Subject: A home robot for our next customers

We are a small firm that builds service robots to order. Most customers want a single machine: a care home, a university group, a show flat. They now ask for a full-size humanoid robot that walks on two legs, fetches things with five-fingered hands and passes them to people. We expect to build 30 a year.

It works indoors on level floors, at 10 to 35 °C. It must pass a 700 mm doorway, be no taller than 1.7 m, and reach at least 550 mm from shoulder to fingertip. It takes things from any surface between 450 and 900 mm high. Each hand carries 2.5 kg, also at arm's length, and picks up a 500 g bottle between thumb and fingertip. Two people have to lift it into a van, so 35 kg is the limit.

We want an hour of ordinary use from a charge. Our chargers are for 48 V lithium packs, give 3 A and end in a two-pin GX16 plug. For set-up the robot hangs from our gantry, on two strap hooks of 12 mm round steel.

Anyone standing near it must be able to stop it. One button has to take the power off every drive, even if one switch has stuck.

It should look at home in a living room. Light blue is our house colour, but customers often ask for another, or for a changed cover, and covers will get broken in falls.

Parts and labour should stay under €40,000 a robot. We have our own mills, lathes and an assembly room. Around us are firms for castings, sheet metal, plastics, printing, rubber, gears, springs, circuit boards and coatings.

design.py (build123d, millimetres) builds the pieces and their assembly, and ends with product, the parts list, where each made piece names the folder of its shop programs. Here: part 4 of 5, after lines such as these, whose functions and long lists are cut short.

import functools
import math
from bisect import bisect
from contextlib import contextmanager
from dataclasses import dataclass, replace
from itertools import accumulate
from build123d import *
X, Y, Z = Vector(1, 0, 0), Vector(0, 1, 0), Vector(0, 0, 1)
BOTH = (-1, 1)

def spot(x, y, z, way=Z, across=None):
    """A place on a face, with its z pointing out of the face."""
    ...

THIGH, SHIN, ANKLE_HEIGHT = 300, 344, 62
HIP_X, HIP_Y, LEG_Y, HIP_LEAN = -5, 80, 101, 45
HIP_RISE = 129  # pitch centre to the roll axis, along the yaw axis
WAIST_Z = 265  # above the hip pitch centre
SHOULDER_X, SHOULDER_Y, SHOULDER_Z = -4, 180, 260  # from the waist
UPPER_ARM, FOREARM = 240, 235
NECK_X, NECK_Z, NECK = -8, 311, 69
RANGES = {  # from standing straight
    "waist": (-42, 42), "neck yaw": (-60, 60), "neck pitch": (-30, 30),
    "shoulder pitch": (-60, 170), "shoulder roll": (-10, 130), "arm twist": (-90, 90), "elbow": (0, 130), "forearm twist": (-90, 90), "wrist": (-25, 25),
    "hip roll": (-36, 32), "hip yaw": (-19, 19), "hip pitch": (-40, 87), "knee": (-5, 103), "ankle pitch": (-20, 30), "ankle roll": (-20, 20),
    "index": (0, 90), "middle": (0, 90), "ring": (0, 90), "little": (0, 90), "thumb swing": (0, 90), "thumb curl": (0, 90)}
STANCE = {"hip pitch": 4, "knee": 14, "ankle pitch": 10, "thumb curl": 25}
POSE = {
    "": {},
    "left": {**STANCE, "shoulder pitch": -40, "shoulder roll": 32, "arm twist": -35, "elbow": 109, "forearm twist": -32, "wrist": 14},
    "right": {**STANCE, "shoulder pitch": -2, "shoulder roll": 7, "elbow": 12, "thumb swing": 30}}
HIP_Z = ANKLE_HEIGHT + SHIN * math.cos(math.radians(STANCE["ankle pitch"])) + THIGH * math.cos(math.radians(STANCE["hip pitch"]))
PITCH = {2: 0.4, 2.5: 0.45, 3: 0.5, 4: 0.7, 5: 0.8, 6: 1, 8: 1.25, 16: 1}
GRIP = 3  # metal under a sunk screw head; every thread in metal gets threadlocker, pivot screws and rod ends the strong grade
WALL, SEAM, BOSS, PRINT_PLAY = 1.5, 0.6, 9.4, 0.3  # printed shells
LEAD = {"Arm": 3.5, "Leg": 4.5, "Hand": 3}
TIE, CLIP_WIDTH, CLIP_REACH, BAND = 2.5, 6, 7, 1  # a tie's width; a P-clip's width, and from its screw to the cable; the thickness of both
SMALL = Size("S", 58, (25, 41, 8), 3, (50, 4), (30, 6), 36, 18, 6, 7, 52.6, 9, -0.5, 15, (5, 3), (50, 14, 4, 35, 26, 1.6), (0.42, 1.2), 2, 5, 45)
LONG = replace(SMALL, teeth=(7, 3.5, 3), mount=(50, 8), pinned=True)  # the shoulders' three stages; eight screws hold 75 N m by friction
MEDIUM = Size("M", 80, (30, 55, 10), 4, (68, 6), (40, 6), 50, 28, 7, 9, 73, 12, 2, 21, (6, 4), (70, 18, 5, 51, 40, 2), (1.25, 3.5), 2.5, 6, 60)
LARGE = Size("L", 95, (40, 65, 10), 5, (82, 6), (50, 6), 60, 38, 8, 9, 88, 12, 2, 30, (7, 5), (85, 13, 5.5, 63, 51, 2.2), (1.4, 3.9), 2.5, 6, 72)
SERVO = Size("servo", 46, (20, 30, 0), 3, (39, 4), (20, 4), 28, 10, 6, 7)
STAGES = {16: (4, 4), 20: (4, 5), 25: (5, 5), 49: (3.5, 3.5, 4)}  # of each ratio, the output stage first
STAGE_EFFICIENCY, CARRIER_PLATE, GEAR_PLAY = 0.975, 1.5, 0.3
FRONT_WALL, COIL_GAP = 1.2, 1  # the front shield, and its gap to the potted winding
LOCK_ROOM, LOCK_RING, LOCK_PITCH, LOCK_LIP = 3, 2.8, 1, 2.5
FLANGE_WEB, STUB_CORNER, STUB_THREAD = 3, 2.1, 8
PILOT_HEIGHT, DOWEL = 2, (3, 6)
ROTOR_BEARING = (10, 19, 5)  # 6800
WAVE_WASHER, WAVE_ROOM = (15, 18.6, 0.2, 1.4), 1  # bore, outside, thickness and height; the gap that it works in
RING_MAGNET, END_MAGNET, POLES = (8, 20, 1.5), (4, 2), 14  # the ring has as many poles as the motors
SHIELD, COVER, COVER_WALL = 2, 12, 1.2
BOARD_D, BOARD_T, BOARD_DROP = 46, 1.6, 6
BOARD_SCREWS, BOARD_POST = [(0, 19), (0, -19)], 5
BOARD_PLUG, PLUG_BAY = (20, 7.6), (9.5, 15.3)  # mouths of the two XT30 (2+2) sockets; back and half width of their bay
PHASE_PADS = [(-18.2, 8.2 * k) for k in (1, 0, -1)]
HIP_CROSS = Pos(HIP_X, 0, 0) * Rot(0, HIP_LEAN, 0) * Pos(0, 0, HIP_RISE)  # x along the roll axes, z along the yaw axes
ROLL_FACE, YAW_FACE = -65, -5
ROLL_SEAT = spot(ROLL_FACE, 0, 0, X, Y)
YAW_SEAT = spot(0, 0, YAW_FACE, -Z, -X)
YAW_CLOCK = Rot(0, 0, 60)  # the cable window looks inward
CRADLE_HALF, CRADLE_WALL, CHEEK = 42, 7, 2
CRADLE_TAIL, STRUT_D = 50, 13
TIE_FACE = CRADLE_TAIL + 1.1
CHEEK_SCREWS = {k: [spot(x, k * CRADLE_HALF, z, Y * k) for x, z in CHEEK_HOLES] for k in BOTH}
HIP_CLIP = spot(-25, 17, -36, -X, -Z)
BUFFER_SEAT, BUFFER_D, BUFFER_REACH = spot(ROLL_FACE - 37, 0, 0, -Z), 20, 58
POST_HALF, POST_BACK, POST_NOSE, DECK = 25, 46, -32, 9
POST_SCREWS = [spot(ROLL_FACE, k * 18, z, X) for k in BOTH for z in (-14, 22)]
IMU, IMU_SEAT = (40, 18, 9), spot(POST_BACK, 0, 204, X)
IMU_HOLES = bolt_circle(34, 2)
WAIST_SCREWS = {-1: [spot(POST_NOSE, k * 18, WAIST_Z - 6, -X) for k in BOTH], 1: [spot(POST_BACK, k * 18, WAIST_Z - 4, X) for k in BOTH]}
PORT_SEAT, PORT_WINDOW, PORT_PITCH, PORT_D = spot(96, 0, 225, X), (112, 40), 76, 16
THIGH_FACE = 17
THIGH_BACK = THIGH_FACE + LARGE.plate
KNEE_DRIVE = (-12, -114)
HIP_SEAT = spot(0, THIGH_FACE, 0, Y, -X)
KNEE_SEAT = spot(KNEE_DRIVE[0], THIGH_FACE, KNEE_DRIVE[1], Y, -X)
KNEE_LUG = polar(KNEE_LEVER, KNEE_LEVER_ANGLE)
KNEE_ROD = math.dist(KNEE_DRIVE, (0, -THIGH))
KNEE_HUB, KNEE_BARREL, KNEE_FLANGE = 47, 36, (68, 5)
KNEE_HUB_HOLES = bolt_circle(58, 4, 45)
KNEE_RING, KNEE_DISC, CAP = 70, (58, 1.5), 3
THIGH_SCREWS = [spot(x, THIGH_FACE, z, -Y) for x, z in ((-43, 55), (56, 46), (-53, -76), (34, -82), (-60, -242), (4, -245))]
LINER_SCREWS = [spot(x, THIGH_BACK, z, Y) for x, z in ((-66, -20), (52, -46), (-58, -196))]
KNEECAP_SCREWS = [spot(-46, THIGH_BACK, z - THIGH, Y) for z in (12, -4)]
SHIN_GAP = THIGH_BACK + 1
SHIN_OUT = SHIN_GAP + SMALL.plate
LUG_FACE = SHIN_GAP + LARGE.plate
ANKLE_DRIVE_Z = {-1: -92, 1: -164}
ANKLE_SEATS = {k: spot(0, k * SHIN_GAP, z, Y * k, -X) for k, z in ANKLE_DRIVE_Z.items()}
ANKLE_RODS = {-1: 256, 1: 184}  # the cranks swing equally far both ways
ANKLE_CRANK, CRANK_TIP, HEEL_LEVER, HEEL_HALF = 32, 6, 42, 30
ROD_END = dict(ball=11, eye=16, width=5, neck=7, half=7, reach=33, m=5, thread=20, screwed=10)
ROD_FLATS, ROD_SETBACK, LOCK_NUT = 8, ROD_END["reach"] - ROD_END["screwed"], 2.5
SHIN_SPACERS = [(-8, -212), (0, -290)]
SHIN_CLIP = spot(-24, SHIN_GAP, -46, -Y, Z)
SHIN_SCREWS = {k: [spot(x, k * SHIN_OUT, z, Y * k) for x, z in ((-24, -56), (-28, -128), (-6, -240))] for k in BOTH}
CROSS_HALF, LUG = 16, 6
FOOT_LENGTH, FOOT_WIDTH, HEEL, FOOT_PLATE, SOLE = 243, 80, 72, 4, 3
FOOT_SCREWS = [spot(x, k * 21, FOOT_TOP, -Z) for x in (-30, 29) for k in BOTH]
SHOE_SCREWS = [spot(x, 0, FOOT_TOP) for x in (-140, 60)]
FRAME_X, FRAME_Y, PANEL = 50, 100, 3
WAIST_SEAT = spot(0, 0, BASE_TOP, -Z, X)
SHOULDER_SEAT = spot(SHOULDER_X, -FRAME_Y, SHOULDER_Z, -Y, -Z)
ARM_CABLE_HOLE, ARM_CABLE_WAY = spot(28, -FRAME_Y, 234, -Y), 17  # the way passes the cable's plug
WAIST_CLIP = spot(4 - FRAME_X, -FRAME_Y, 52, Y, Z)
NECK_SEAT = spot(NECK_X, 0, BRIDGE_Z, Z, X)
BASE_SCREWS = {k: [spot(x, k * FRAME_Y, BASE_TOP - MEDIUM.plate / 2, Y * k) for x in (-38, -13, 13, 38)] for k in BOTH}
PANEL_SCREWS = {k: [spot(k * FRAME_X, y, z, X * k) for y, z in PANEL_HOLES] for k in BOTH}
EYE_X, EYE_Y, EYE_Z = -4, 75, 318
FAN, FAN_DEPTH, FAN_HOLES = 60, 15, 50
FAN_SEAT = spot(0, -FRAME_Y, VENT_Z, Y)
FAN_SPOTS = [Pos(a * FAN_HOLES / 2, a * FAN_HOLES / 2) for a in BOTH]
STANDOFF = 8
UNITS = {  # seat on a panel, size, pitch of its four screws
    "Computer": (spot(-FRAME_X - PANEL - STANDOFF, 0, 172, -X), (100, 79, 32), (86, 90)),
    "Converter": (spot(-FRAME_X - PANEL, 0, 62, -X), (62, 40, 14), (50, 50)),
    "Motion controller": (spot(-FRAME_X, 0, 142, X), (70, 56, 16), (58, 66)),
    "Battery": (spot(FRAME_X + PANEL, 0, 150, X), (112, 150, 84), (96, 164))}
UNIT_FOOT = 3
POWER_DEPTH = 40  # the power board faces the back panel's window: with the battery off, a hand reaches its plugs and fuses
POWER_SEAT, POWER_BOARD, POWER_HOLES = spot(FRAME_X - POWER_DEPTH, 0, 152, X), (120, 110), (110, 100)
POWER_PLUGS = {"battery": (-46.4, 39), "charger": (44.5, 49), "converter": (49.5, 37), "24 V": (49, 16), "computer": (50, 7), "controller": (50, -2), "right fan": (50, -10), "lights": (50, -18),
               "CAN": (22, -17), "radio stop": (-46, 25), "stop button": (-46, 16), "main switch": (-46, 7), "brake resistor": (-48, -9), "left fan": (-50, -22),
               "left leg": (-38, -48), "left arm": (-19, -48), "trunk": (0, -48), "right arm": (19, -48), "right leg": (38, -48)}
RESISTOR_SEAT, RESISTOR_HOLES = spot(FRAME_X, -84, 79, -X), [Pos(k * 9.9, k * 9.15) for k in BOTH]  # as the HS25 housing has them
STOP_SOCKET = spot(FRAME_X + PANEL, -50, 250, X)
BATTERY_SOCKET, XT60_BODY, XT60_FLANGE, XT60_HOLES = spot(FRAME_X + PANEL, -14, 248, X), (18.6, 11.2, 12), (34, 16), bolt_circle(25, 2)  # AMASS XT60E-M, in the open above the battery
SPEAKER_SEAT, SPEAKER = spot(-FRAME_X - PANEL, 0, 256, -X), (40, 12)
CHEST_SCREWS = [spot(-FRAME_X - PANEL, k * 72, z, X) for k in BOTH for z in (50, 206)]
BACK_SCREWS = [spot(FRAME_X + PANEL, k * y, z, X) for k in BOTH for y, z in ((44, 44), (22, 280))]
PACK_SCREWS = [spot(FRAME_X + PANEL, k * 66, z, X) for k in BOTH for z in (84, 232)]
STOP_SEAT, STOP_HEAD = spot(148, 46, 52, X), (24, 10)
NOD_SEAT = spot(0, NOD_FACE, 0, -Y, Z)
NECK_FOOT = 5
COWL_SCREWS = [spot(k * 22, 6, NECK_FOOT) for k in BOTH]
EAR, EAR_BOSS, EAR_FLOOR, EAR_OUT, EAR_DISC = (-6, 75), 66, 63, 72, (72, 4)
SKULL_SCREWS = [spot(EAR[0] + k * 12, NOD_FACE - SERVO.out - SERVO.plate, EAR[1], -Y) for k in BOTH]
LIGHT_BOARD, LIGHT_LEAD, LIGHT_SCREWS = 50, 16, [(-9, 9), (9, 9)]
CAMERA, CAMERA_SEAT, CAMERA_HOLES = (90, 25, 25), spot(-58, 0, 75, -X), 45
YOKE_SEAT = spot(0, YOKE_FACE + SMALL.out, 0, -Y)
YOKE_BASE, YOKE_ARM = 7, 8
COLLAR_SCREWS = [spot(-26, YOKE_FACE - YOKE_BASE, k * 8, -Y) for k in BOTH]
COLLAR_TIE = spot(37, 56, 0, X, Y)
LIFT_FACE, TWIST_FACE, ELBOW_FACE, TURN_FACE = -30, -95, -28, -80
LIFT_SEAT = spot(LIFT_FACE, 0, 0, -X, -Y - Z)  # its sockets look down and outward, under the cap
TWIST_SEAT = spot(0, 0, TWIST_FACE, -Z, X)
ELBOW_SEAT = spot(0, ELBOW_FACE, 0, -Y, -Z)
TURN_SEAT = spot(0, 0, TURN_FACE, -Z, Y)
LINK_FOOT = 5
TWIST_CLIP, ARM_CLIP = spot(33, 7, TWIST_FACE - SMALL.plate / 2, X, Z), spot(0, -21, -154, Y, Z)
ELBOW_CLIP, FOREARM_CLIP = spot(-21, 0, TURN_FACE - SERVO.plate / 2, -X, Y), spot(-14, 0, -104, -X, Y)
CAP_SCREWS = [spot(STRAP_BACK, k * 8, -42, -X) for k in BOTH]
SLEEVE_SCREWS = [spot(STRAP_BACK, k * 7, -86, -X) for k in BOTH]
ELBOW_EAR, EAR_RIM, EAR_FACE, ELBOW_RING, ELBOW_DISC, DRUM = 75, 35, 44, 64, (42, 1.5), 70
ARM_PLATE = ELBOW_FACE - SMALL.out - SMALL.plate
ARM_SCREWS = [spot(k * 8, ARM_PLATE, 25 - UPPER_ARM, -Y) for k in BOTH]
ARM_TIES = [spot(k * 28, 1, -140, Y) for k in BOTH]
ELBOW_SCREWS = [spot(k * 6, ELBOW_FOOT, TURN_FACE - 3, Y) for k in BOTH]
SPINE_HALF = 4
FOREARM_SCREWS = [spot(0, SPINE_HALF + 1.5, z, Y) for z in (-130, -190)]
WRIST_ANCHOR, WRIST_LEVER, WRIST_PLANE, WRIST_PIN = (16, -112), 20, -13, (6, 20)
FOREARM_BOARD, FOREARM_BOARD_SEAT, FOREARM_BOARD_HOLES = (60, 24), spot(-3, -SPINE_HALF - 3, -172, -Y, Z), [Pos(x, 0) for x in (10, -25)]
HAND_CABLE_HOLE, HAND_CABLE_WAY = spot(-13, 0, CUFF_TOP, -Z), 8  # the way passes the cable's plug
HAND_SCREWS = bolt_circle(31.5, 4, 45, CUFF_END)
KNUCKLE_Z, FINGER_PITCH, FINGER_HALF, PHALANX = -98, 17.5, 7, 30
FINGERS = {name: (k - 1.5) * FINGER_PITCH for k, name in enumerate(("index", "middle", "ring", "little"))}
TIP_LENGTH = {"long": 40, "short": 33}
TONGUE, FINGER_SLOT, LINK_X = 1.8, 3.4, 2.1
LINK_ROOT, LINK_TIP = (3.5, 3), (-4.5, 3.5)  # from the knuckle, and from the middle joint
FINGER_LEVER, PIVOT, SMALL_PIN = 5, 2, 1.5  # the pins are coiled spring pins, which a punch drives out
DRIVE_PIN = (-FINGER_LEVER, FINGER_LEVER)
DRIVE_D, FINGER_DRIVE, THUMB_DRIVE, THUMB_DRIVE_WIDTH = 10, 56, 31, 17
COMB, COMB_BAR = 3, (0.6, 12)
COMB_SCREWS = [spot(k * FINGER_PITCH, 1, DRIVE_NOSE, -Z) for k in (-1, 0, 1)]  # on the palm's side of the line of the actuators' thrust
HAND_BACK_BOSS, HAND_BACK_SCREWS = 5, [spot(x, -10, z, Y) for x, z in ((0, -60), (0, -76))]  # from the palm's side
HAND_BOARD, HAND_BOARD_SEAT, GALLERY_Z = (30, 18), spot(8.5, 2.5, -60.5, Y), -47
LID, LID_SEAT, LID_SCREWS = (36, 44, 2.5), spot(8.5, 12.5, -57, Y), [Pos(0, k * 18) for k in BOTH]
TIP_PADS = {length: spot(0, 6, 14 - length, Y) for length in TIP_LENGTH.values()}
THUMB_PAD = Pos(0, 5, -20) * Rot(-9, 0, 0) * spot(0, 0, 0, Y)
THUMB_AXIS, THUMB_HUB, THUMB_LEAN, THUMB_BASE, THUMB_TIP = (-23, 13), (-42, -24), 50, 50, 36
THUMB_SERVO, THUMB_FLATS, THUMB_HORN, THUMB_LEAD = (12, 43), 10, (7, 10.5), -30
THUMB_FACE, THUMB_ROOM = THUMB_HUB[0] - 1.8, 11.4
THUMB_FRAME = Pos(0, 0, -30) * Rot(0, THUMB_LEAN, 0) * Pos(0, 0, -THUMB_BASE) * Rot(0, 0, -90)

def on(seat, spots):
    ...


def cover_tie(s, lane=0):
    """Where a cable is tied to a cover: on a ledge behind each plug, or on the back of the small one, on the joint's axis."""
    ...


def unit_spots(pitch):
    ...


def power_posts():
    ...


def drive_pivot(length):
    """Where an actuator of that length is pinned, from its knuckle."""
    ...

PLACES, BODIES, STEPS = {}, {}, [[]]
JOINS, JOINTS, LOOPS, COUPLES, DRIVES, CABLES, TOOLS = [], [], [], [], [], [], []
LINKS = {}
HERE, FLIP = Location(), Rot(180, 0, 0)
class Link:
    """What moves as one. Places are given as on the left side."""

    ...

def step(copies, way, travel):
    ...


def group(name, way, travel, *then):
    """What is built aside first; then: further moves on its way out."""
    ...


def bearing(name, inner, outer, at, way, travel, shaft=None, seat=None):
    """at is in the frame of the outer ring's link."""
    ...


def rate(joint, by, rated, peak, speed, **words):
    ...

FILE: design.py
def module(s, ratio, moved, holder, seat, turner, out_seat, name=None, ties=()):
    """Builds a joint module and bolts it to its holder; ties: the lanes whose cables move. Gives the stator and the rotor."""
    name = name or moved.hinge
    case, out = Link(holder.name, holder.place(seat)), Link(turner.name, turner.place(out_seat))
    spin = case.joint(f"{name} rotor", f"{name} rotor")
    floor, nose, back, tail = Pos(0, 0, -s.face), Pos(0, 0, s.nose), Pos(0, 0, s.end), Pos(0, 0, s.end - SHIELD - END_MAGNET[1])
    gears, depth = f"{s.name}{ratio}", 25 - s.end
    with group(f"{name} module", case.way(-Z), 14):
        housing = case.fit(f"Housing {s.case}")
        for at in s.pin_spots:
            case.fit("Flange dowel", at * Pos(0, 0, -DOWEL[1] / 2), press=housing)
        inner, _ = bearing(f"Output bearing {s.name}", out, case, floor, -Z, depth, seat=housing)
        case.fit(f"Lock ring {s.name}", floor, -Z, depth)
        ring, carrier, sun = case.put(f"Ring gear {gears}", floor), out.put(f"Planet carrier {gears}", floor), spin.put(f"Sun gear {gears}", nose)
        step([ring, carrier, sun], case.way(-Z), depth)
        flange = out.fit(f"Output flange {s.name}", press=carrier)
        out.screws(f"Countersunk screw M{s.centre_m}x12", [Pos(0, 0, s.out)], PILOT_HEIGHT - 0.03 * s.centre_m)
        out.fit("Flange dowel", s.dowel_spot * Pos(0, 0, -DOWEL[1] / 2), press=flange)
        spindle = out.fit(f"Encoder spindle {s.case}", tail * Pos(0, 0, END_MAGNET[1]), -Z, depth, glue=carrier)
        case.fit(f"Front shield {s.name}", nose, -Z, depth, glue=housing)
        case.fit("Wave washer", nose * Pos(0, 0, -FRONT_WALL - (WAVE_ROOM + WAVE_WASHER[3]) / 2), -Z, depth)
        stator = case.fit(f"Stator {s.name}", Pos(0, 0, s.stack_end), -Z, depth, glue=housing)
        with group(f"{name} rotor set", case.way(-Z), depth):
            hub = spin.fit(f"Rotor hub {s.name}", back)
            rotor = spin.fit(f"Rotor {s.name}", Pos(0, 0, s.stack_end), glue=hub)
            bearing("Rotor bearing", spin, case, nose * Pos(0, 0, -FRONT_WALL - WAVE_ROOM - ROTOR_BEARING[2]), Z, 20, shaft=hub)
        with group(f"{name} shield set", case.way(-Z), 40):
            bearing("Rotor bearing", spin, case, back * Pos(0, 0, -1), Z, 20, seat=case.fit(f"End shield {s.name}", back))
        spin.fit("Rotor encoder magnet", tail, -Z, glue=hub)
        out.fit("Output encoder magnet", tail, -Z, glue=spindle)
        case.fit("Driver board", back * Pos(0, 0, -BOARD_DROP) * FLIP)
        case.screws("Cap screw M2x6", [back * Pos(x, y, -BOARD_DROP) * FLIP for x, y in BOARD_SCREWS], BOARD_T)
        cover = case.fit(f"Module cover {s.name}", back * Pos(0, 0, -SHIELD), -Z, 20)
        case.screws(f"Cap screw M{s.cover_m}x10", [at * FLIP for at in s.cover_spots], SHIELD + GRIP)
    case.screws(f"Cap screw M{s.m}x{s.out - 2 + GRIP}", s.mount_spots, GRIP)
    for lane in ties:
        case.tie("Leg" if lane else "Arm", back * Pos(0, 0, -SHIELD) * cover_tie(s, lane), cover)
    JOINS.extend([[ring, housing, "glue"], [inner, flange, "press"], [sun, hub, "glue"]])
    cable(2.6, (case, (5.5 - s.motor[0] / 2, 0, s.stack_end - s.motor[2]), (*PHASE_PADS[1], s.end - BOARD_DROP)))  # three phases and the thermistor in one sleeve
    sense = round(Vector(moved.axis).dot(Vector(case.way(Z)))) * (-1 if moved.name == holder.name else 1)
    COUPLES.append({"follows": spin.hinge, "drive": moved.hinge, "ratio": sense * ratio, "between": [sun, carrier], "unit": True})
    return [stator, rotor]


def torques(s, ratio):
    """Rated and peak N m at a module's flange."""
    return [t * ratio * STAGE_EFFICIENCY ** len(STAGES[ratio]) for t in s.torque]


def drive(s, ratio, speed, moved, *mounting, ties=()):
    rate(moved.hinge, module(s, ratio, moved, *mounting, ties=ties), *torques(s, ratio), speed)


def servo(speed, moved, holder, seat, out_seat):
    case, out = Link(holder.name, holder.place(seat)), Link(moved.name, moved.place(out_seat))
    parts = [case.put("Servo case"), out.put("Servo output")]
    step(parts, case.way(-Z), 10)
    case.screws("Cap screw M3x8", SERVO.mount_spots, GRIP)
    out.fit("Flange dowel", SERVO.dowel_spot * Pos(0, 0, -DOWEL[1] / 2), travel=10, glue=parts[1])
    rate(moved.hinge, parts, 2.5, 6, speed)


def bolt_flange(s, link, out_seat, grip=GRIP, travel=22):
    link.screws(f"Cap screw M{s.m}x{s.out - 2 + grip}", on(out_seat, s.output_spots), grip, travel)


def build_hip(pelvis):
    cross = HIP_CROSS * Pos(0, -HIP_Y, 0)
    cradle = pelvis.joint("hip roll", "hip cradle", cross, -X)
    hip = cradle.joint("hip yaw", "hip", HERE, Z)
    drive(MEDIUM, 16, 500, cradle, pelvis, cross * ROLL_SEAT, cradle.toward(""), ROLL_SEAT, ties=BOTH)
    pelvis.fit("Hip buffer", cross * BUFFER_SEAT, travel=15, glue=f"Housing M-{len(PLACES['Housing M'])}")
    with group(f"{cradle.name} set", cradle.way(X), 30):
        cradle.fit("Hip cradle")
        for k in BOTH:
            plain = cradle.toward("")
            plain.fit("Hip cheek", Pos(0, k * (CRADLE_HALF + CHEEK / 2) + CHEEK / 2, 0) * Location(Plane.XZ), Z * -k)
            plain.screws("Button screw M3x8", CHEEK_SCREWS[k], CHEEK)
    bolt_flange(MEDIUM, cradle, ROLL_SEAT, CRADLE_WALL)
    drive(MEDIUM, 16, 300, hip, cradle, YAW_SEAT * YAW_CLOCK, hip, YAW_SEAT, ties=BOTH)
    hip.fit("Hip bracket", way=-Z)
    bolt_flange(MEDIUM, hip, YAW_SEAT, MEDIUM.plate)
    hip.clip("Leg", HIP_CLIP)
    return hip


def crank_angle(shin, k, heel):
    """Where an ankle crank stands, for its rod to reach the heel bar."""
    low, high = -60, 60
    for _ in range(40):
        angle = (low + high) / 2
        seat = Pos(0, 0, ANKLE_DRIVE_Z[k]) * Rot(0, angle, 0) * spot(0, k * SHIN_GAP, 0, Y * k)
        ball = seat * Pos(ANKLE_CRANK, 0, SMALL.out + CRANK_TIP + ROD_END["half"])
        low, high = (angle, high) if math.dist(shin.point(ball), heel) > ANKLE_RODS[k] else (low, angle)
    return seat, ball


def build_foot(side, cross, foot):
    with group(f"{side} foot set", [0, 0, -1], 40):
        block = foot.fit("Ankle block")
        for k in BOTH:
            foot.fit("Pivot bush", spot(k * CROSS_HALF, 0, 0, X * k), -Z, 12, press=block)
        cross.fit("Ankle cross")
        for k in BOTH:
            cross.screws("Pivot screw", [spot(k * (CROSS_HALF - 1.1), 0, 0, X * k)], 0, 50)
        plate = foot.fit("Foot plate", way=-Z)
        foot.screws("Countersunk screw M4x10", FOOT_SCREWS, FOOT_PLATE)
        foot.fit("Sole", Pos(0, 0, -ANKLE_HEIGHT), -Z, glue=plate)
        foot.fit("Shoe", travel=90)
        foot.screws("Button screw M3x8", SHOE_SCREWS, 4.5, 40)


def build_shin(side, thigh, handed):
    shin, hub_face = handed.toward(""), spot(0, THIGH_FACE, -THIGH, -Y)
    cross = handed.joint("ankle pitch", "ankle cross", Pos(0, 0, -SHIN), Y)
    foot = cross.joint("ankle roll", "foot", HERE, X)
    axes, cross, foot = (cross.hinge, foot.hinge), cross.toward(""), foot.toward("")
    hub = thigh.fit("Knee hub", hub_face)
    thigh.screws("Cap screw M4x12", on(hub_face, KNEE_HUB_HOLES), KNEE_FLANGE[1], 50)
    for k in BOTH:
        bearing("Knee bearing" if k < 0 else "Knee main bearing", shin, thigh, spot(0, k * THIGH_BACK, -THIGH, Y * -k), -Z, 20, seat=hub)
        handed.fit("Knee spacer" if k < 0 else "Knee axle", spot(0, 0, 0, Y), travel=80)
    cranks, heels, balls = {}, {}, {}
    for k, level in zip(BOTH, ("upper", "lower")):
        heels[k] = spot(HEEL_LEVER, k * (HEEL_HALF + ROD_END["half"]), 0, Y * k)
        out_seat, balls[k] = crank_angle(shin, k, foot.point(heels[k]))
        moved = shin.joint(f"{side} {level} ankle crank", f"{side} {level} ankle crank", ANKLE_SEATS[k])
        crank = cranks[k] = Link(moved.name, shin.frame)
        shin.fit("Knee shim", spot(0, k * THIGH_BACK, 0, Y * k))
        with group(f"{side} {level} ankle drive", shin.way(Y * k), 80):
            plate = shin.fit(f"Shin plate {level}")
            if k > 0:
                shin.clip("Leg", SHIN_CLIP)
            shin.fit("Pivot bush", spot(0, k * SHIN_GAP, -SHIN, Y * k), -Z, press=plate)
            motor = module(SMALL, 16, moved, shin, ANKLE_SEATS[k], crank, out_seat, f"{side} {level} ankle")
            crank.fit("Ankle crank", out_seat * Pos(0, 0, SMALL.out))
            bolt_flange(SMALL, crank, out_seat)
        lever = 2 * (HEEL_LEVER if k < 0 else HEEL_HALF + ROD_END["half"]) / ANKLE_CRANK  # both motors work each ankle axis
        rate(axes[k > 0], motor, *(t * lever for t in torques(SMALL, 16)), 260, **{"with": axes[k < 0]})  # rated for the pair, listed by one
        if k < 0:
            shin.screws("Shin spacer", [spot(x, -SHIN_GAP, z, Y) for x, z in SHIN_SPACERS], 0)
        shin.screws("Cap screw M4x10", [spot(x, k * SHIN_GAP, z, Y * k) for x, z in SHIN_SPACERS], 2)
        face = spot(0, k * SHIN_OUT, 0, Y * k)
        ring = shin.fit("Knee ring", face)
        shin.screws("Countersunk screw M5x12", [face], CAP - KNEE_DISC[1] - 0.15)
        shin.fit("Knee disc", face * Pos(0, 0, CAP - KNEE_DISC[1]), glue=ring)  # tape that peels off
    build_foot(side, cross, foot)
    for k in BOTH:
        cross.screws("Pivot screw", [spot(0, k * (SHIN_GAP - 1.1), 0, Y * k)], 0)
    for k, level in zip(BOTH, ("upper", "lower")):
        top, bottom = Vector(shin.point(balls[k])), Vector(foot.point(heels[k]))
        frame = Location(Plane(top, x_dir=Y.cross(top - bottom), z_dir=top - bottom))
        rod = cranks[k].joint(f"{side} {level} ankle rod", f"{side} {level} ankle rod", shin.frame.inverse() * frame, Y, "ball")
        low = Pos(0, 0, -ANKLE_RODS[k])
        with group(f"{rod.name} set", shin.way(Y * k), 30):
            rod.fit(f"Ankle rod {level}", low * Pos(0, 0, ROD_SETBACK))
            for end, at, link, ball in (("top", HERE, cranks[k], balls[k]), ("bottom", low * FLIP, foot, heels[k])):
                with group(f"{rod.name} {end} end", rod.way(Z, at), 20):
                    step([rod.put("Rod end eye", at), link.put("Rod end ball", ball)], rod.way(Z, at), 20)
                    rod.fit("Lock nut M5", at * Pos(0, 0, -ROD_SETBACK), -Z, 20)
        cranks[k].screws("Button screw M5x20", [balls[k]], ROD_END["half"])
        foot.screws("Button screw M5x20", [heels[k]], ROD_END["half"])
        rod.loop(foot, low, Y, type="ball")


def build_leg(hip):
    side, lug = hip.side, Pos(KNEE_LUG[0], 0, KNEE_LUG[1])
    thigh = hip.joint("hip pitch", "thigh", Pos(0, HIP_Y - LEG_Y, -HIP_RISE) * Rot(0, -HIP_LEAN, 0), Y)
    shin = thigh.joint("knee", "shin", Pos(0, 0, -THIGH), -Y)
    crank = thigh.joint("knee crank", "knee crank", Pos(KNEE_DRIVE[0], 0, KNEE_DRIVE[1]) * Rot(0, -STANCE["knee"], 0), -Y)
    rod = crank.joint("knee rod", "knee rod", lug * Rot(0, STANCE["knee"], 0), Y)
    hip_out, crank_out = spot(0, THIGH_FACE + HIP_Y - LEG_Y, -HIP_RISE, Y, Z), spot(0, THIGH_FACE, 0, Y, lug.position)
    along = spot(0, LUG_FACE + 1.1, 0, Y, Vector(-KNEE_DRIVE[0], 0, -THIGH - KNEE_DRIVE[1]))
    with group(f"{side} leg", thigh.way(-Y), 3.5, hip.way(Z * -140)):
        thigh.fit("Thigh plate")
        drive(LARGE, 16, 358, thigh, thigh, HIP_SEAT, hip, hip_out, ties=BOTH)
        rate(shin.hinge, module(LARGE, 20, crank, thigh, KNEE_SEAT, crank, crank_out, shin.hinge, BOTH), *torques(LARGE, 20), 365)
        crank.fit("Knee crank", crank_out * Pos(0, 0, LARGE.out))
        bolt_flange(LARGE, crank, crank_out)
        build_shin(side, thigh, shin)
        with group(f"{rod.name} set", rod.way(Y), 30):
            bar = rod.fit("Knee rod", along)
            for x in (0, KNEE_ROD):
                rod.fit("Knee bush", along * Pos(x, 0), -Z, press=bar)
        for link in (crank, shin):
            link.screws("Knee pivot screw", [lug * spot(0, LUG_FACE, 0, Y)], 0)
        rod.loop(shin, along * Pos(KNEE_ROD, 0, 4), Z)
        thigh.fit("Kneecap", Pos(0, 0, -THIGH), -X, 70)
        thigh.screws("Button screw M3x8", KNEECAP_SCREWS, GRIP)
        for link, piece, k, screws in ((thigh, "Thigh shell", -1, THIGH_SCREWS), (thigh, "Thigh liner", 1, LINER_SCREWS), (shin, "Shin shell", -1, SHIN_SCREWS[-1]), (shin, "Shin liner", 1, SHIN_SCREWS[1])):
            link.fit(piece, way=Y * k, travel=100)
            link.screws("Button screw M3x8", screws, GRIP, 100)
    bolt_flange(LARGE, hip, hip_out, travel=50)


def fit_unit(torso, name):
    seat, _, pitch = UNITS[name]
    if name == "Computer":
        torso.screws("Board standoff", on(seat, unit_spots(pitch)), -STANDOFF)
    torso.fit(name, seat)
    torso.screws("Cap screw M3x6", on(seat, unit_spots(pitch)), UNIT_FOOT)


def fit_in_panel(link, name, seat, thick=WALL):
    link.fit(name, seat)
    link.fit("Panel nut", seat * Pos(0, 0, -thick) * FLIP, travel=100)


def build_torso(pelvis):
    torso = pelvis.joint("waist", "torso", Pos(0, 0, WAIST_Z))
    neck = torso.joint("neck yaw", "neck", Pos(NECK_X, 0, NECK_Z))
    waist_out, yokes = Pos(0, 0, WAIST_Z) * WAIST_SEAT * Rot(0, 0, 90), []
    with group("torso frame", [0, 0, 1], 30):
        torso.fit("Torso base")
        drive(MEDIUM, 16, 286, torso, torso, WAIST_SEAT, pelvis, waist_out)
        for half in map(torso.toward, ("left", "right")):
            yokes.append(half.joint("shoulder pitch", "yoke", Pos(SHOULDER_X, -SHOULDER_Y, SHOULDER_Z), Y))
            with group(f"{half.side} torso side", half.way(-Y), 90):
                plate = half.fit("Torso side")
                drive(LONG, 49, 300, yokes[-1], half, SHOULDER_SEAT, yokes[-1], YOKE_SEAT)
                half.fit("Arm cable grommet", ARM_CABLE_HOLE, -Z, glue=plate)
                half.clip("Leg", WAIST_CLIP)
                half.fit("Fan", FAN_SEAT)
                half.screws("Cap screw M3x20", on(FAN_SEAT, FAN_SPOTS), FAN_DEPTH)
            half.screws("Cap screw M3x8", BASE_SCREWS[-1], GRIP)
        with group("front panel set", [-1, 0, 0], 60):
            panel = torso.fit("Front panel")
            for name in ("Motion controller", "Computer", "Converter"):
                fit_unit(torso, name)
            torso.fit("Speaker", SPEAKER_SEAT, glue=panel)
        torso.screws("Button screw M3x8", PANEL_SCREWS[-1][:6], PANEL)
        with group("neck bridge set", [0, 0, 1], 60):
            torso.fit("Neck bridge")
            servo(180, neck, torso, NECK_SEAT, Pos(0, 0, -SERVO.out))
            torso.screws("Lifting eye", [Pos(EYE_X, k * EYE_Y, EYE_Z) for k in BOTH], 0)
        torso.screws("Button screw M3x8", PANEL_SCREWS[-1][6:], PANEL)
        with group("back panel set", [1, 0, 0], 60):
            torso.fit("Back panel")
            fit_in_panel(torso, "Stop socket", STOP_SOCKET, PANEL)
            torso.fit("Battery socket", BATTERY_SOCKET)
            torso.screws("Cap screw M3x6", on(BATTERY_SOCKET, XT60_HOLES), UNIT_FOOT)
            torso.fit("Brake resistor", RESISTOR_SEAT)
            torso.screws("Cap screw M3x6", on(RESISTOR_SEAT, RESISTOR_HOLES), UNIT_FOOT)
            torso.screws("Power board standoff", power_posts(), 0)
            torso.fit("Power board", POWER_SEAT * Pos(0, 0, -BOARD_T), -Z)
            torso.screws("Cap screw M3x6", power_posts(), POWER_DEPTH + BOARD_T)
        torso.screws("Button screw M3x8", PANEL_SCREWS[1], PANEL)
    bolt_flange(MEDIUM, pelvis, waist_out, DECK)
    return torso, neck, yokes


def close_torso(pelvis, torso):
    pelvis.fit("Waist cover front", way=-X, travel=150)
    with group("socket cover set", [1, 0, 0], 150):
        pelvis.fit("Waist cover back")
        for k, name in zip(BOTH, ("Main switch", "Charging socket")):
            fit_in_panel(pelvis, name, PORT_SEAT * Pos(k * PORT_PITCH / 2, 0))
    for k in BOTH:
        pelvis.screws("Button screw M3x8", WAIST_SCREWS[k], GRIP, 90)
    torso.fit("Chest shell", way=-X, travel=150)
    torso.screws("Tapping screw 2.9x9.5", CHEST_SCREWS, PANEL, 120)
    torso.fit("Back shell", way=X, travel=150)
    torso.screws("Cap screw M3x6", BACK_SCREWS, GRIP, 80)
    fit_unit(torso, "Battery")
    with group("backpack set", [1, 0, 0], 130):
        torso.fit("Backpack")
        fit_in_panel(torso, "Stop button", STOP_SEAT)
    torso.screws("Cap screw M3x6", PACK_SCREWS, GRIP, 130)


def build_head(neck):
    head = neck.joint("neck pitch", "head", Pos(0, 0, NECK), Y)
    neck.fit("Neck bracket")
    bolt_flange(SERVO, neck, Pos(0, 0, -SERVO.out), NECK_FOOT)
    neck.fit("Neck cowl", travel=110)
    neck.screws("Button screw M3x8", COWL_SCREWS, GRIP)
    servo(180, head, neck, Pos(0, 0, NECK) * NOD_SEAT, NOD_SEAT)
    with group("camera set", [0, -1, 0], 3.5):
        head.fit("Head frame")
        head.fit("Depth camera", CAMERA_SEAT)
        head.screws("Cap screw M3x8", [CAMERA_SEAT * spot(k * CAMERA_HOLES / 2, 0, 0, -Z) for k in (0, 1)], 5, 12)
    bolt_flange(SERVO, head, NOD_SEAT)
    ears = [(head.toward(side), spot(EAR[0], 0, EAR[1], -Y)) for side in ("left", "right")]
    with group("helmet", [0, 0, 1], 14, [-33, 0, 0], [0, 0, 130]):  # it lifts off in one, after two screws
        skull = head.fit("Skull")
        head.fit("Visor", way=-X, travel=120, glue=skull)
        for half, _ in ears:
            half.fit("Head plate", way=-Y, travel=90, glue=skull)
    head.screws("Button screw M3x8", SKULL_SCREWS, GRIP, 60)
    for half, ear in ears:
        half.fit("Light board", ear * Pos(0, 0, EAR_FLOOR))
        half.screws("Tapping screw 2.2x6.5", [ear * Pos(*at, EAR_FLOOR) for at in LIGHT_SCREWS], BOARD_T)
        half.fit("Ear disc", ear * Pos(0, 0, EAR_OUT), glue=skull)  # a ring of tape that peels off


def finger_drive(holder, knuckle_at, moved, piece, length):
    """A micro screw actuator, pinned at both ends, so that its rod only pushes and pulls."""
    name, pivot = moved.hinge.removeprefix(holder.side).strip(), drive_pivot(length).position
    eye = lambda angle: (Rot(angle, 0, 0) * Pos(0, *DRIVE_PIN)).position
    span = pivot - eye(POSE[holder.side].get(name, 0))
    case = holder.joint(f"{name} actuator", f"{name} actuator", knuckle_at * spot(*pivot, span.normalized()), X)
    rod = case.joint(f"{name} screw", f"{name} rod", Pos(0, 0, -span.length), -Z, "slide", range=[(pivot - eye(end)).length - span.length for end in RANGES[name]])
    parts = [case.put(piece), rod.put(f"{piece} rod")]
    step(parts, holder.way(-Z, knuckle_at), length + 20)
    rod.loop(moved, HERE, X)
    rate(moved.hinge, parts, 100 * FINGER_LEVER / 1000, 140 * FINGER_LEVER / 1000, 90, brake=True)  # no brake: the lead screw locks itself


def build_fingers(hand, palm):
    line = Pos(0, 0, KNUCKLE_Z)
    knuckles = {name: line * Pos(x, 0) for name, x in FINGERS.items()}
    roots = {name: hand.joint(name, f"{name} phalanx", at, X) for name, at in knuckles.items()}
    for name, at in knuckles.items():
        finger_drive(hand, at, roots[name], "Finger actuator", FINGER_DRIVE)
    hand.fit("Knuckle pin", line * drive_pivot(FINGER_DRIVE) * Pos(0, 0, -33), travel=80, press=palm)
    comb = hand.fit("Knuckle comb", line, -Z)
    hand.screws("Countersunk screw M3x8", on(line, COMB_SCREWS), COMB - 0.09)
    run = Vector(0, LINK_TIP[0] - LINK_ROOT[0], LINK_TIP[1] - PHALANX - LINK_ROOT[1])
    for name, at in knuckles.items():
        root, size = roots[name], "long" if name in ("middle", "ring") else "short"
        tip = root.joint(f"{name} middle joint", f"{name} tip", Pos(0, 0, -PHALANX), X)
        link = hand.joint(f"{name} link", f"{name} link", at * Pos(0, *LINK_ROOT), X)
        with group(f"{hand.side} {name} finger", hand.way(-Z), 20):
            end = tip.fit(f"Fingertip {size}")
            tip.fit("Finger pad", TIP_PADS[TIP_LENGTH[size]], glue=end)
            tip.fit("Link pin", spot(-TONGUE, *LINK_TIP, X), press=end)
            link.fit("Finger link", spot(LINK_X, 0, 0, X, run))
            phalanx = root.fit("Phalanx")
            root.fit("Middle joint pin", spot(-6, 0, -PHALANX, X), press=phalanx)
        link.loop(tip, Pos(run) * Pos(LINK_X, 0, 0), X)
        hand.fit("Link pin", at * spot(-TONGUE, *LINK_ROOT, X), travel=10, press=comb)
        root.fit("Drive pin", spot(-FINGER_HALF, *DRIVE_PIN, X), travel=15, press=phalanx)
    hand.fit("Knuckle pin", line * spot(-33, 0, 0, X), travel=80, press=comb)


def build_thumb(hand):
    base = hand.joint("thumb swing", "thumb base", Pos(*THUMB_AXIS), -Z)
    tip = base.joint("thumb curl", "thumb tip", THUMB_FRAME, X)
    with group(f"{hand.side} thumb", hand.way(Vector(-1, 0.4, 0).normalized()), 40):
        shell = base.fit("Thumb base")
        finger_drive(base, THUMB_FRAME, tip, "Thumb actuator", THUMB_DRIVE)
        end = tip.fit("Thumb tip", way=-Z)
        tip.fit("Drive pin", spot(-FINGER_HALF, *DRIVE_PIN, X), press=end)
        tip.fit("Finger pad", THUMB_PAD, glue=end)
        for at in (spot(0, 0, 0, X), drive_pivot(THUMB_DRIVE)):
            base.fit("Thumb joint pin", THUMB_FRAME * at * Pos(0, 0, -11), press=shell)
    face = Pos(0, 0, THUMB_FACE)
    parts = [hand.put("Thumb servo", Pos(*THUMB_AXIS) * face), base.put("Thumb servo shaft", face)]
    step(parts, hand.way(-Z), 70)
    hand.fit("Thumb pin", Pos(*THUMB_AXIS, THUMB_HUB[1] - 3))
    rate(base.hinge, parts, 0.4, 0.9, 90)


def build_hand(hand):
    palm = hand.fit("Palm")
    JOINS.extend([insert, palm, "press"] for insert in hand.screws("Insert M3", HAND_SCREWS, 0) + hand.screws("Insert M3", on(Pos(0, 0, KNUCKLE_Z), COMB_SCREWS), 0))  # knurled and melted in
    build_thumb(hand)
    build_fingers(hand, palm)
    hand.fit("Hand back", way=-Y)
    hand.screws("Tapping screw 2.2x6.5", HAND_BACK_SCREWS, 2, 40)
    hand.fit("Hand board", HAND_BOARD_SEAT, glue=palm)  # tape that peels off
    hand.fit("Hand cable grommet", HAND_CABLE_HOLE, -Z, glue=hand.fit("Wrist cuff"))
    hand.screws("Cap screw M3x8", HAND_SCREWS, GRIP, 30)
    TOOLS.append({"on": palm, "at": hand.point(Pos(0, 30, KNUCKLE_Z + 20)), "payload_kg": 2.5})


def build_forearm(forearm):
    hand = forearm.joint("wrist", "hand", Pos(0, 0, -FOREARM), Y)
    anchor = Vector(WRIST_ANCHOR[0], WRIST_PLANE, WRIST_ANCHOR[1])
    eye = lambda angle: (Pos(0, WRIST_PLANE, -FOREARM) * Rot(0, angle, 0) * Pos(WRIST_LEVER, 0, 0)).position
    span = anchor - eye(POSE[forearm.side].get("wrist", 0))
    case = forearm.joint("wrist cylinder", "wrist cylinder", spot(*anchor, span.normalized(), Y.cross(span)), Y)
    rod = case.joint("wrist screw", "wrist rod", Pos(0, 0, -span.length), -Z, "slide", range=[(anchor - eye(end)).length - span.length for end in RANGES["wrist"]])
    spine = forearm.fit("Forearm link", way=-Z)
    for k in BOTH:
        forearm.screws("Cap screw M3x10", [at for at in on(TURN_SEAT * Rot(0, 0, 45), SERVO.output_spots) if k * at.position.Y > 0], LINK_FOOT, 11)
    forearm.fit("Wrist bush", spot(0, SPINE_HALF, -FOREARM, -Y), -Z, press=spine)
    forearm.clip("Arm", FOREARM_CLIP)
    parts = [case.put("Wrist cylinder"), rod.put("Wrist rod")]
    step(parts, forearm.way(-Y), 30)
    forearm.screws("Wrist pivot screw", [spot(anchor.X, WRIST_PLANE + 3, anchor.Z, -Y)], 0)
    forearm.fit("Forearm board", FOREARM_BOARD_SEAT)
    forearm.screws("Cap screw M2x6", on(FOREARM_BOARD_SEAT, FOREARM_BOARD_HOLES), BOARD_T)
    forearm.fit("Forearm shell", way=-Z, travel=170)
    forearm.screws("Button screw M3x8", FOREARM_SCREWS, GRIP, 45)
    with group(f"{hand.name} set", forearm.way(-Z), 30):
        build_hand(hand)
    hand.fit("Wrist pin", spot(0, WRIST_PIN[1] / 2, 0, -Y), press=f"Wrist cuff {hand.side}-1")
    hand.screws("Wrist pivot screw", [spot(WRIST_LEVER, WRIST_PLANE + 3, 0, -Y)], 0)
    hand.fit("Palm pad", LID_SEAT * Pos(0, 0, LID[2]), glue=hand.fit("Palm lid", LID_SEAT))  # after the arm's cable is plugged in
    hand.screws("Tapping screw 2.2x6.5", on(LID_SEAT, LID_SCREWS), LID[2])
    rod.loop(hand, HERE, Y)
    lever = min(abs((eye(end) - Vector(0, WRIST_PLANE, -FOREARM)).cross((anchor - eye(end)).normalized()).Y) for end in RANGES["wrist"])
    rate(hand.hinge, parts, 150 * lever / 1000, 300 * lever / 1000, 90, brake=True)  # no brake: the lead screw locks itself

def build_arm(yoke):
    shoulder = yoke.joint("shoulder roll", "shoulder", HERE, -X)
    upper = shoulder.joint("arm twist", "upper arm", HERE, -Z)
    elbow = upper.joint("elbow", "elbow", Pos(0, 0, -UPPER_ARM), Y)
    forearm = elbow.joint("forearm twist", "forearm", HERE, -Z)
    lift_out, twist_out, elbow_out = spot(LIFT_FACE, 0, 0, -X), spot(0, 0, TWIST_FACE, -Z, Y), Pos(0, 0, -UPPER_ARM) * ELBOW_SEAT
    turn = FLIP if yoke.side == "right" else HERE
    yoke.fit("Shoulder yoke", turn, Y if yoke.side == "right" else -Y)
    bolt_flange(SMALL, yoke, YOKE_SEAT, YOKE_BASE)
    with group(f"{yoke.side} collar set", yoke.way(-Y), 110):
        yoke.tie("Arm", COLLAR_TIE, yoke.fit("Shoulder collar", turn))
    yoke.screws("Button screw M3x8", COLLAR_SCREWS, GRIP, 30)
    with group(f"{yoke.side} arm", shoulder.way(X), 6):
        shoulder.fit("Shoulder bracket")
        drive(SMALL, 25, 300, upper, shoulder, TWIST_SEAT, upper, twist_out)
        drive(LONG, 49, 300, shoulder, shoulder, LIFT_SEAT, yoke, lift_out, ties=[0])
        shoulder.clip("Arm", TWIST_CLIP)
        shoulder.fit("Arm sleeve", way=-Z, travel=70)
        shoulder.screws("Button screw M3x8", SLEEVE_SCREWS, 2)
        upper.fit("Arm link", way=-Z)
        bolt_flange(SMALL, upper, twist_out, LINK_FOOT)
        upper.clip("Arm", ARM_CLIP)
        with group(f"{yoke.side} lower arm", upper.way(Y), 30):
            elbow.fit("Elbow bracket")
            servo(400, forearm, elbow, TURN_SEAT, TURN_SEAT * Rot(0, 0, 45))
            drive(SMALL, 25, 400, elbow, elbow, ELBOW_SEAT, upper, elbow_out, ties=[0])
            elbow.clip("Arm", ELBOW_CLIP)
            elbow.fit("Elbow drum", ELBOW_SEAT, -Z, 80, glue=f"Housing S-{len(PLACES['Housing S'])}")
            elbow.fit("Elbow shell", way=-Z, travel=70)
            elbow.screws("Button screw M3x8", ELBOW_SCREWS, GRIP)
            build_forearm(forearm)
        bolt_flange(SMALL, upper, elbow_out)
        for k, piece in zip(BOTH, ("Arm shell", "Arm liner")):
            shell, face = upper.fit(piece, way=Y * k, travel=60), spot(0, k * (EAR_FACE + 0.5), -UPPER_ARM, Y * k)
            if k < 0:
                upper.screws("Countersunk screw M3x8", ARM_SCREWS, EAR_FACE + 0.41 + ARM_PLATE)
            else:
                upper.screws("Tapping screw 2.9x9.5", ARM_TIES, GRIP, 50)
            upper.fit("Elbow ring", face, glue=shell)  # ring and disc: tape that peels off
            upper.fit("Elbow disc", face, glue=shell)
    bolt_flange(SMALL, yoke, lift_out)
    shoulder.fit("Shoulder cap", way=-Y, travel=100)
    shoulder.screws("Button screw M3x8", CAP_SCREWS, GRIP, 30)


def build_robot():
    pelvis = Link("pelvis", Pos(0, 0, HIP_Z))
    pelvis.fit("Pelvis plate", HIP_CROSS)
    pelvis.fit("Pelvis strut", HIP_CROSS * spot(ROLL_FACE + MEDIUM.plate, 0, 0, X))
    pelvis.screws("Cap screw M4x10", [HIP_CROSS * spot(ROLL_FACE + MEDIUM.plate, 0, 0, -X)], GRIP)
    pelvis.fit("Pelvis post", way=Vector(-1, 0, 1).normalized())
    pelvis.screws("Cap screw M5x14", on(HIP_CROSS, POST_SCREWS), MEDIUM.plate)
    pelvis.fit("Inertial unit", IMU_SEAT)
    pelvis.screws("Cap screw M3x14", on(IMU_SEAT, IMU_HOLES), IMU[2])
    hips = [build_hip(pelvis.toward(side)) for side in ("left", "right")]
    with group("pelvis tie set", pelvis.way(X, HIP_CROSS), 20):
        tie = pelvis.fit("Pelvis tie", HIP_CROSS)
        for k in BOTH:
            pelvis.fit("Pivot bush", HIP_CROSS * spot(TIE_FACE, k * HIP_Y, 0, X), -Z, press=tie)
    pelvis.screws("Cap screw M4x10", [HIP_CROSS * spot(TIE_FACE, 0, 0, X)], GRIP)
    for hip in hips:
        LINKS[f"{hip.side} hip cradle"].screws("Pivot screw", [spot(CRADLE_TAIL, 0, 0, X)], 0)
        build_leg(hip)
    torso, neck, yokes = build_torso(pelvis)
    build_head(neck)
    close_torso(pelvis, torso)
    for yoke in yokes:
        build_arm(yoke)
    lay_harness()


def copies(name, piece):
    return [place * piece for place in PLACES[name]]


# ================================================================ harness, with a loop of slack beside each joint
def located(at):
    return at if isinstance(at, Location) else Pos(*at)


def cable(d, *runs, colour="black"):
    """A cable along runs of (link, point, point, ...)."""
    stops = [(link.name, Vector(link.point(located(at)))) for link, *points in runs for at in points]
    legs = [(b[1] - a[1]).normalized() for a, b in zip(stops, stops[1:])]
    ways = [legs[0], *((a + b).normalized() for a, b in zip(legs, legs[1:])), legs[-1]]
    CABLES.append({"d": d, "finish": f"{colour} rubber", "through": [[name, list(at), list(way)] for (name, at), way in zip(stops, ways)]})


def twin(d, across, *runs):
    """A red and a black lead side by side."""
    for k, colour in zip(BOTH, ("red", "black")):
        cable(d, *((link, *(Pos(across * k * d * 0.55) * located(at) for at in points)) for link, *points in runs), colour=colour)


def plugged(name):
    """From a socket of the power board straight out."""
    return [POWER_SEAT * Pos(*POWER_PLUGS[name], out) for out in (1, 14)]


def gripped(at, high, way):
    return [at * Pos(k * way * 3, 0, high) for k in BOTH]


def clipped(limb, at, way=1):
    return gripped(at * Pos(0, CLIP_REACH), BAND + LEAD[limb] / 2, way)


def tied(s, seat):
    """Across the back of a small module's cover, toward its bay."""
    return gripped(seat * Pos(0, 0, s.end - SHIELD) * cover_tie(s), LEAD["Arm"] / 2, 1)


def leaving(s, seat, lane=1):
    """From one of a driver board's sockets out through the cover's bay."""
    return [seat * Pos(x, lane * BOARD_PLUG[1], s.end - BOARD_DROP - BOARD_T - LEAD["Leg"] / 2) for x in (BOARD_PLUG[0] - 2, s.od / 2 - 3, s.od / 2 + 3)]


def entering(s, seat, lane=-1):
    return leaving(s, seat, lane)[::-1]


def lay_leg(side):
    torso, pelvis = LINKS["torso"].toward(side), LINKS["pelvis"].toward(side)
    cradle, hip, thigh, shin = (LINKS[f"{side} {name}"] for name in ("hip cradle", "hip", "thigh", "shin"))
    roll, yaw, shin = HIP_CROSS * Pos(0, -HIP_Y, 0) * ROLL_SEAT, YAW_SEAT * YAW_CLOCK, shin.toward("")
    cable(LEAD["Leg"], (torso, *plugged("left leg"), (33, -48, 94), (22, -68, 80), (-14, -82, 79), (-34, -94, 70), *clipped("Leg", WAIST_CLIP, -1), (-30, -86, 32), (-6, -62, 14)), (pelvis, (-16, -48, 240), (-20, -22, 205), *entering(MEDIUM, roll, 1)))
    cable(LEAD["Leg"], (pelvis, *leaving(MEDIUM, roll, -1), *on(HIP_CROSS, [Pos(-122, -22, 8), Pos(-108, -38, 36), Pos(-96, -62, 56), Pos(-74, -58, 62), Pos(-58, -36, 54)])), (cradle, (-38, 50, 58), *entering(MEDIUM, yaw)))
    cable(LEAD["Leg"], (cradle, *leaving(MEDIUM, yaw), (-22, 52, 46), (-20, 51, 0), (-24, 46, -29)), (hip, (-33, 30, -27), (-32, 17, -23), *clipped("Leg", HIP_CLIP), (-38, 9, -58)), (thigh, (-28, 31, 48), (-56, 26, 26), (-66, 6, -10), (-74, -10, -34), (-78, -28, -14), (-68, -40, 3), *entering(LARGE, HIP_SEAT, 1)))
    cable(LEAD["Leg"], (thigh, *leaving(LARGE, HIP_SEAT, -1), (-68, -45, -20), (-76, -38, -70), (-77, -43, -100), *entering(LARGE, KNEE_SEAT, 1)))
    cable(LEAD["Leg"], (thigh, *leaving(LARGE, KNEE_SEAT, -1), (-75, -41, -132), (-78, -8, -160), (-52, -4, -178), (-20, -26, -196), (-42, -26, -218), (-56, 0, -224), (-44, -5, -254), (-38, -6, -274), (-36, -4, -300)),
          (shin, (-34, 10, -28), *clipped("Leg", SHIN_CLIP, -1), (-44, 23, -66), (-44, 33, -81), *entering(SMALL, ANKLE_SEATS[-1])))
    cable(LEAD["Leg"], (shin, *leaving(SMALL, ANKLE_SEATS[-1]), (-44, 33, -101), (-51, 14, -116), (-51, -14, -140), (-44, -33, -155), *entering(SMALL, ANKLE_SEATS[1], 1)))


def lay_arm(side):
    torso = LINKS["torso"].toward(side)
    yoke, shoulder, upper, elbow, forearm, hand, thumb = (LINKS[f"{side} {name}"] for name in ("yoke", "shoulder", "upper arm", "elbow", "forearm", "hand", "thumb base"))
    cable(LEAD["Arm"], (torso, *plugged("left arm"), (38, -22, 116), (40, -22, 160), (32, -24, 202), (16, -30, 215), (-4, -31, 217), *entering(LONG, SHOULDER_SEAT)))
    cable(LEAD["Arm"], (torso, *leaving(LONG, SHOULDER_SEAT), (8, -46, 217), (26, -78, 230), (28, -96, 234), (28, -101, 234), (28, -107, 234), (20, -114, 225), (2, -112, 218), (-10, -117, 225), (0, -123, 233), (16, -121, 240), (23, -118, 251)),
          (yoke, (34, 66, -3), *gripped(COLLAR_TIE, LEAD["Arm"] / 2, -1), (41, 44, 3), (43.5, 31, 11)),  # from here to the tie on the roll axis the span keeps its length
          (shoulder, (43.5, 15, 11), *tied(LONG, LIFT_SEAT), (44, -8, -15), (45, -10, -32), (43, -22, -39), (40, -33, -34), (38.5, -34, -25), *entering(LONG, LIFT_SEAT)))
    cable(LEAD["Arm"], (shoulder, *leaving(LONG, LIFT_SEAT), (36, -19, -40), (36, -12, -53), (40, 2, -55), (43, 8, -43), *entering(SMALL, TWIST_SEAT)))
    cable(LEAD["Arm"], (shoulder, *leaving(SMALL, TWIST_SEAT), (40, -6, -43), (33, -3, -56), (34, 0, -76), *clipped("Arm", TWIST_CLIP, -1), (33, 6, -114)),
          (upper, (14, 24, -122), (-10, 18, -126), (-8, -4, -131), (4, -16, -140), *clipped("Arm", ARM_CLIP, -1), (6, -6, -172), (2, 26, -184), (0, 38.5, -202), (6, 38.5, -214)),
          (elbow, (-9, 38.5, 14), *tied(SMALL, ELBOW_SEAT), (0, 37, -18), (1, 31, -34), (2, 28, -46), (-6, 29, -53), (-13, 28, -45), *entering(SMALL, ELBOW_SEAT)))
    cable(LEAD["Arm"], (elbow, *leaving(SMALL, ELBOW_SEAT), (7, 30, -44), (6, 24, -56)))
    board = lambda x, y, z: FOREARM_BOARD_SEAT * Pos(x, y, z)
    sockets = [HAND_BOARD_SEAT * Pos(x, y, 4) for y in (-5.5, 5.5) for x in (-9, 0, 9)]
    cable(LEAD["Arm"], (elbow, (-8, 23, -56), (-24, 18, -60), (-29, -4, -68), (-26, -16, -82), *clipped("Arm", ELBOW_CLIP)),
          (forearm, (-16, 24, -96), (10, 27, -100), (18, 18, -112), (-6, 20, -117), *clipped("Arm", FOREARM_CLIP, -1), (-9, -13, -120), board(40, 0, 4.4), board(29, 0, 4.4)))
    cable(LEAD["Hand"], (forearm, board(-23, 8, 4), board(-28, 9, 12), (-16, -22, -212), (-15, -4, -222)), (hand, (-13, 0, -9), (-13, 0, -16), (-5, 5, -27), (-4, 6, -42), (-1, 10, -54), HAND_BOARD_SEAT * Pos(-9, 0, 5)))
    cable(2.5, (forearm, board(-23, -8, 4), board(-16, -8, 14), (4, -23, -150), (10, -18, -130)))  # wrist
    for x, socket in zip(FINGERS.values(), (sockets[0], sockets[4], sockets[1], sockets[2])):
        cable(2, (hand, socket, (socket.position.X, 9, -50), (socket.position.X * 0.6 + x * 0.2, 3, GALLERY_Z), (x * 0.9, 2, GALLERY_Z), (x, -1, GALLERY_Z)))
    cable(2, (hand, sockets[3], (-5, 9, -66), (-19, 9, -66)))  # thumb swing
    cable(2, (hand, sockets[5], (12, 11, -58), (-1.5, 7, -46), (-2, 7, -38), (-6, 8, THUMB_LEAD - 1)), (thumb, (9, -2, THUMB_LEAD), (0, 0, THUMB_LEAD), (-9, 0, THUMB_LEAD)))


def lay_harness():
    pelvis, torso, neck, head = (LINKS[name] for name in ("pelvis", "torso", "neck", "head"))
    for side in ("left", "right"):
        lay_leg(side)
        lay_arm(side)
        twin(1, X, (neck.toward(side), (26, 0, NECK + 18)), (head.toward(side), (16, -14, 40), (20, -30, 52), (EAR[0] + 4, -50, EAR[1] - LIGHT_LEAD), (EAR[0], -EAR_FLOOR, EAR[1] - LIGHT_LEAD)))
    into = lambda name: plugged(name)[::-1]
    cable(4, (torso, *plugged("trunk"), (40, -3, 105), (49, -7, 97), *entering(MEDIUM, WAIST_SEAT, 1)))  # waist
    cable(6, (torso, (112, 40, 225), (112, 36, 240), (110, 18, 249), (104, -6, 249), *(BATTERY_SOCKET * Pos(0, 0, out) for out in (28, UNIT_FOOT))))  # the battery's own lead, plugged in once it is bolted on
    cable(6, (torso, BATTERY_SOCKET * Pos(0, 0, -XT60_BODY[2]), (33, -14, 246), (25, -17, 232), (34, -26, 214), (40, -38, 197), *into("battery")))
    cable(3, (torso, *plugged("converter"), (29, 61, 184), (12, 68, 176), (-14, 60, 160), (-22, 52, 112), (-46, 14, 80), (-52, 8, 62)))
    cable(3, (torso, (-52, -8, 62), (-48, -8, 80), (-40, 6, 101), (-12, 52, 118), (6, 72, 150), (26, 63, 166), *into("24 V")))
    cable(3, (torso, *plugged("computer"), (27, 63, 158), (8, 66, 162), (-30, 68, 168), (-56, 64, 172), (-68, 58, 172), (-72, 50, 172)))
    cable(3, (torso, (-34, 12, 150), (-12, 46, 146), (8, 65, 142), (26, 62, 146), *into("controller")))
    cable(4, (torso, (-34, 20, 134), (-10, 50, 130), (10, 66, 126), (33, 54, 124), (35, 32, 130), *into("CAN")))  # five pairs
    cable(2.5, (torso, (-34, -20, 138), (-10, -54, 160), (10, -65, 172), (28, -57, 177), *into("radio stop")))
    cable(3, (torso, (-42, 0, 170), (-43, 0, 187), (-61, 0, 198)))  # controller to computer
    twin(1.2, Y, (torso, (-70, 0, 211), (-67, 0, 226), (-57, 0, 239)))  # speaker
    twin(2, X, (torso, *plugged("brake resistor"), (33, -58, 136), (42, -78, 108), (42, -84, 92)))
    cable(3, (torso, STOP_SEAT * Pos(-PORT_D / 2, 0, -17), (134, 20, 54), (148, 0, 72), (150, -20, 150), (146, 10, 212), (130, 0, 238), (94, -40, 248), (72, -50, 250), STOP_SOCKET * Pos(0, 0, 7)))  # plugged in above the battery, with the backpack in hand
    cable(3, (torso, STOP_SOCKET * Pos(0, 0, -14), (30, -52, 240), (44, -49, 214), (45, -50, 182), *into("stop button")))
    for k, name, fan in zip(BOTH, ("main switch", "charger"), ("left fan", "right fan")):
        cable(3, (pelvis, (77 + 5 * k, k * 38, 225), (56, k * 46, 230), (26, k * 56, 255)), (torso, (20, k * 56, 16), (42, k * 50, 70), (46, k * 47, 120), (41, k * 46, 172 + 20 * k), *into(name)))
        twin(1.2, Z, (torso, *plugged(fan), (29, k * 68, 138), (22, k * 85, 143)))
    cable(2.5, (pelvis, (51, 20, 204), (46, 40, 214), (16, 50, 255)), (torso, (10, 50, 16), (-20, 48, 90), (-40, 20, 114)))  # inertial unit
    cable(3, (torso, *leaving(MEDIUM, WAIST_SEAT, -1), (49, 9, 97), (44, 12, 122), (40, 8, 200), (24, 0, 256), (15, 0, 276)))  # neck yaw
    cable(2, (torso, *plugged("lights"), (42, 42, 146), (44, 22, 210), (38, 6, 270), (30, 0, 296), (30, -2, 308)), (neck, (39, -2, 12), (40, -2, 48), (34, 1, NECK + 8), (26, 0, NECK + 18)))
    cable(3, (torso, (15, -6, 284), (26, -14, 272), (38, -22, 280), (30, -8, 296), (30, -6, 308)), (neck, (39, -6, 12), (40, -6, 48), (23, -6, NECK)))  # neck pitch
    cable(3, (torso, (-74, 30, 211), (-76, 34, 232), (-70, 66, 250), (-62, 50, 276), (-46, 33, 292), (-28, 29, 306)), (neck, (-20, 25, 10), (-25, 22, 36)), (head, (-29, 20, 10), (-40, 32, 60), (-58, 37, 75)))  # camera


# ================================================================ parts list
FRAME, CASE, BARE = ("aluminium 7075-T6", "#1c1c1f anodised aluminium"), ("aluminium 6061-T6", "#1c1c1f anodised aluminium"), ("aluminium 7075-T6", "aluminium")
BRIGHT, GUNMETAL, SHEET = ("aluminium 6061-T6", "aluminium"), ("aluminium 6061-T6", "#77778a anodised aluminium"), ("aluminium 6061-T6", "aluminium")
BLUE, BLACK, DYED, BOARD = ("PA12", "#6fa6d8 paint"), ("PA12", "#141417 paint"), ("PA12", "#222224 plastic"), ("FR4", "green")
RUBBER = ("rubber", "black rubber")
REDUCERS = {"S": (12, 32), "S long": (22, 60), "M": (28, 75), "L": (40, 110)}  # rated and peak N m; the peak bends the output stage's teeth with about 350 MPa
SERVO_NAME = "servo actuator 46 x 40 with planetary gearbox, encoder and CAN driver, 48 V, 2.5 N m rated, 6 N m peak"
WRIST_NAME = "linear servo actuator 16 mm with lead screw, stroke 20, 24 V, 150 N rated, 300 N peak"
FINGER_NAME = "micro linear servo actuator 10 x 56 with lead screw, stroke 10, 24 V, 100 N rated, 140 N peak"
CURL_NAME = "flat micro linear servo actuator 17 x 10 x 31 with its motor beside the lead screw, stroke 10, 24 V, 100 N rated, 140 N peak"
THUMB_NAME = "micro servo gear motor 12 x 43 with hexagon horn, 24 V, 0.4 N m rated, 0.9 N m peak"
ROD_END_NAME = "male rod end M5, wide-angle ball 24 degrees, 4.2 kN"


def made(name, material, finish, threaded=None):
    return {"folder": name.lower().replace(" ", "_"), "material": material, "finish": finish, **({"threads": threaded} if threaded else {})}


def bought(what, material, finish, grams, tapped_at=None):
    return {"bought": what, "material": material, "finish": finish, "grams": grams, **({"threads": tapped_at} if tapped_at else {})}


def threads(spots, m, depth, male=False, pitch=None):
    return [{"male": male, "d": m, "pitch": pitch or PITCH[m], "from": list(at.position), "to": list((at * Pos(0, 0, -depth)).position)} for at in spots]


def lock_thread(s, male=False):
    return threads([HERE if male else Pos(0, 0, s.lock_end)], s.lock, LOCK_RING if male else LOCK_ROOM + s.face + s.lock_end, male, LOCK_PITCH)


def motor_part(s, finish, grams):
    return bought(f"potted frameless brushless motor, stator {s.motor[0]} by {s.motor[1]}, {POLES} poles, 48 V, {s.torque[0]} N m rated, {s.torque[1]} N m peak, with thermistor", "laminated silicon steel", finish, grams)


def gear_part(s, ratio, grams, stub=False):
    rated, peak = REDUCERS[s.case]
    what = f"{len(s.teeth)}-stage planetary reducer set {s.ring} x {s.gear:g}, {ratio}:1, {rated} N m rated, {peak} N m peak, 12 arcmin"
    return bought(what, "case-hardened steel", "steel", grams, stub and threads([Pos(0, 0, s.stub)], s.centre_m, STUB_THREAD))
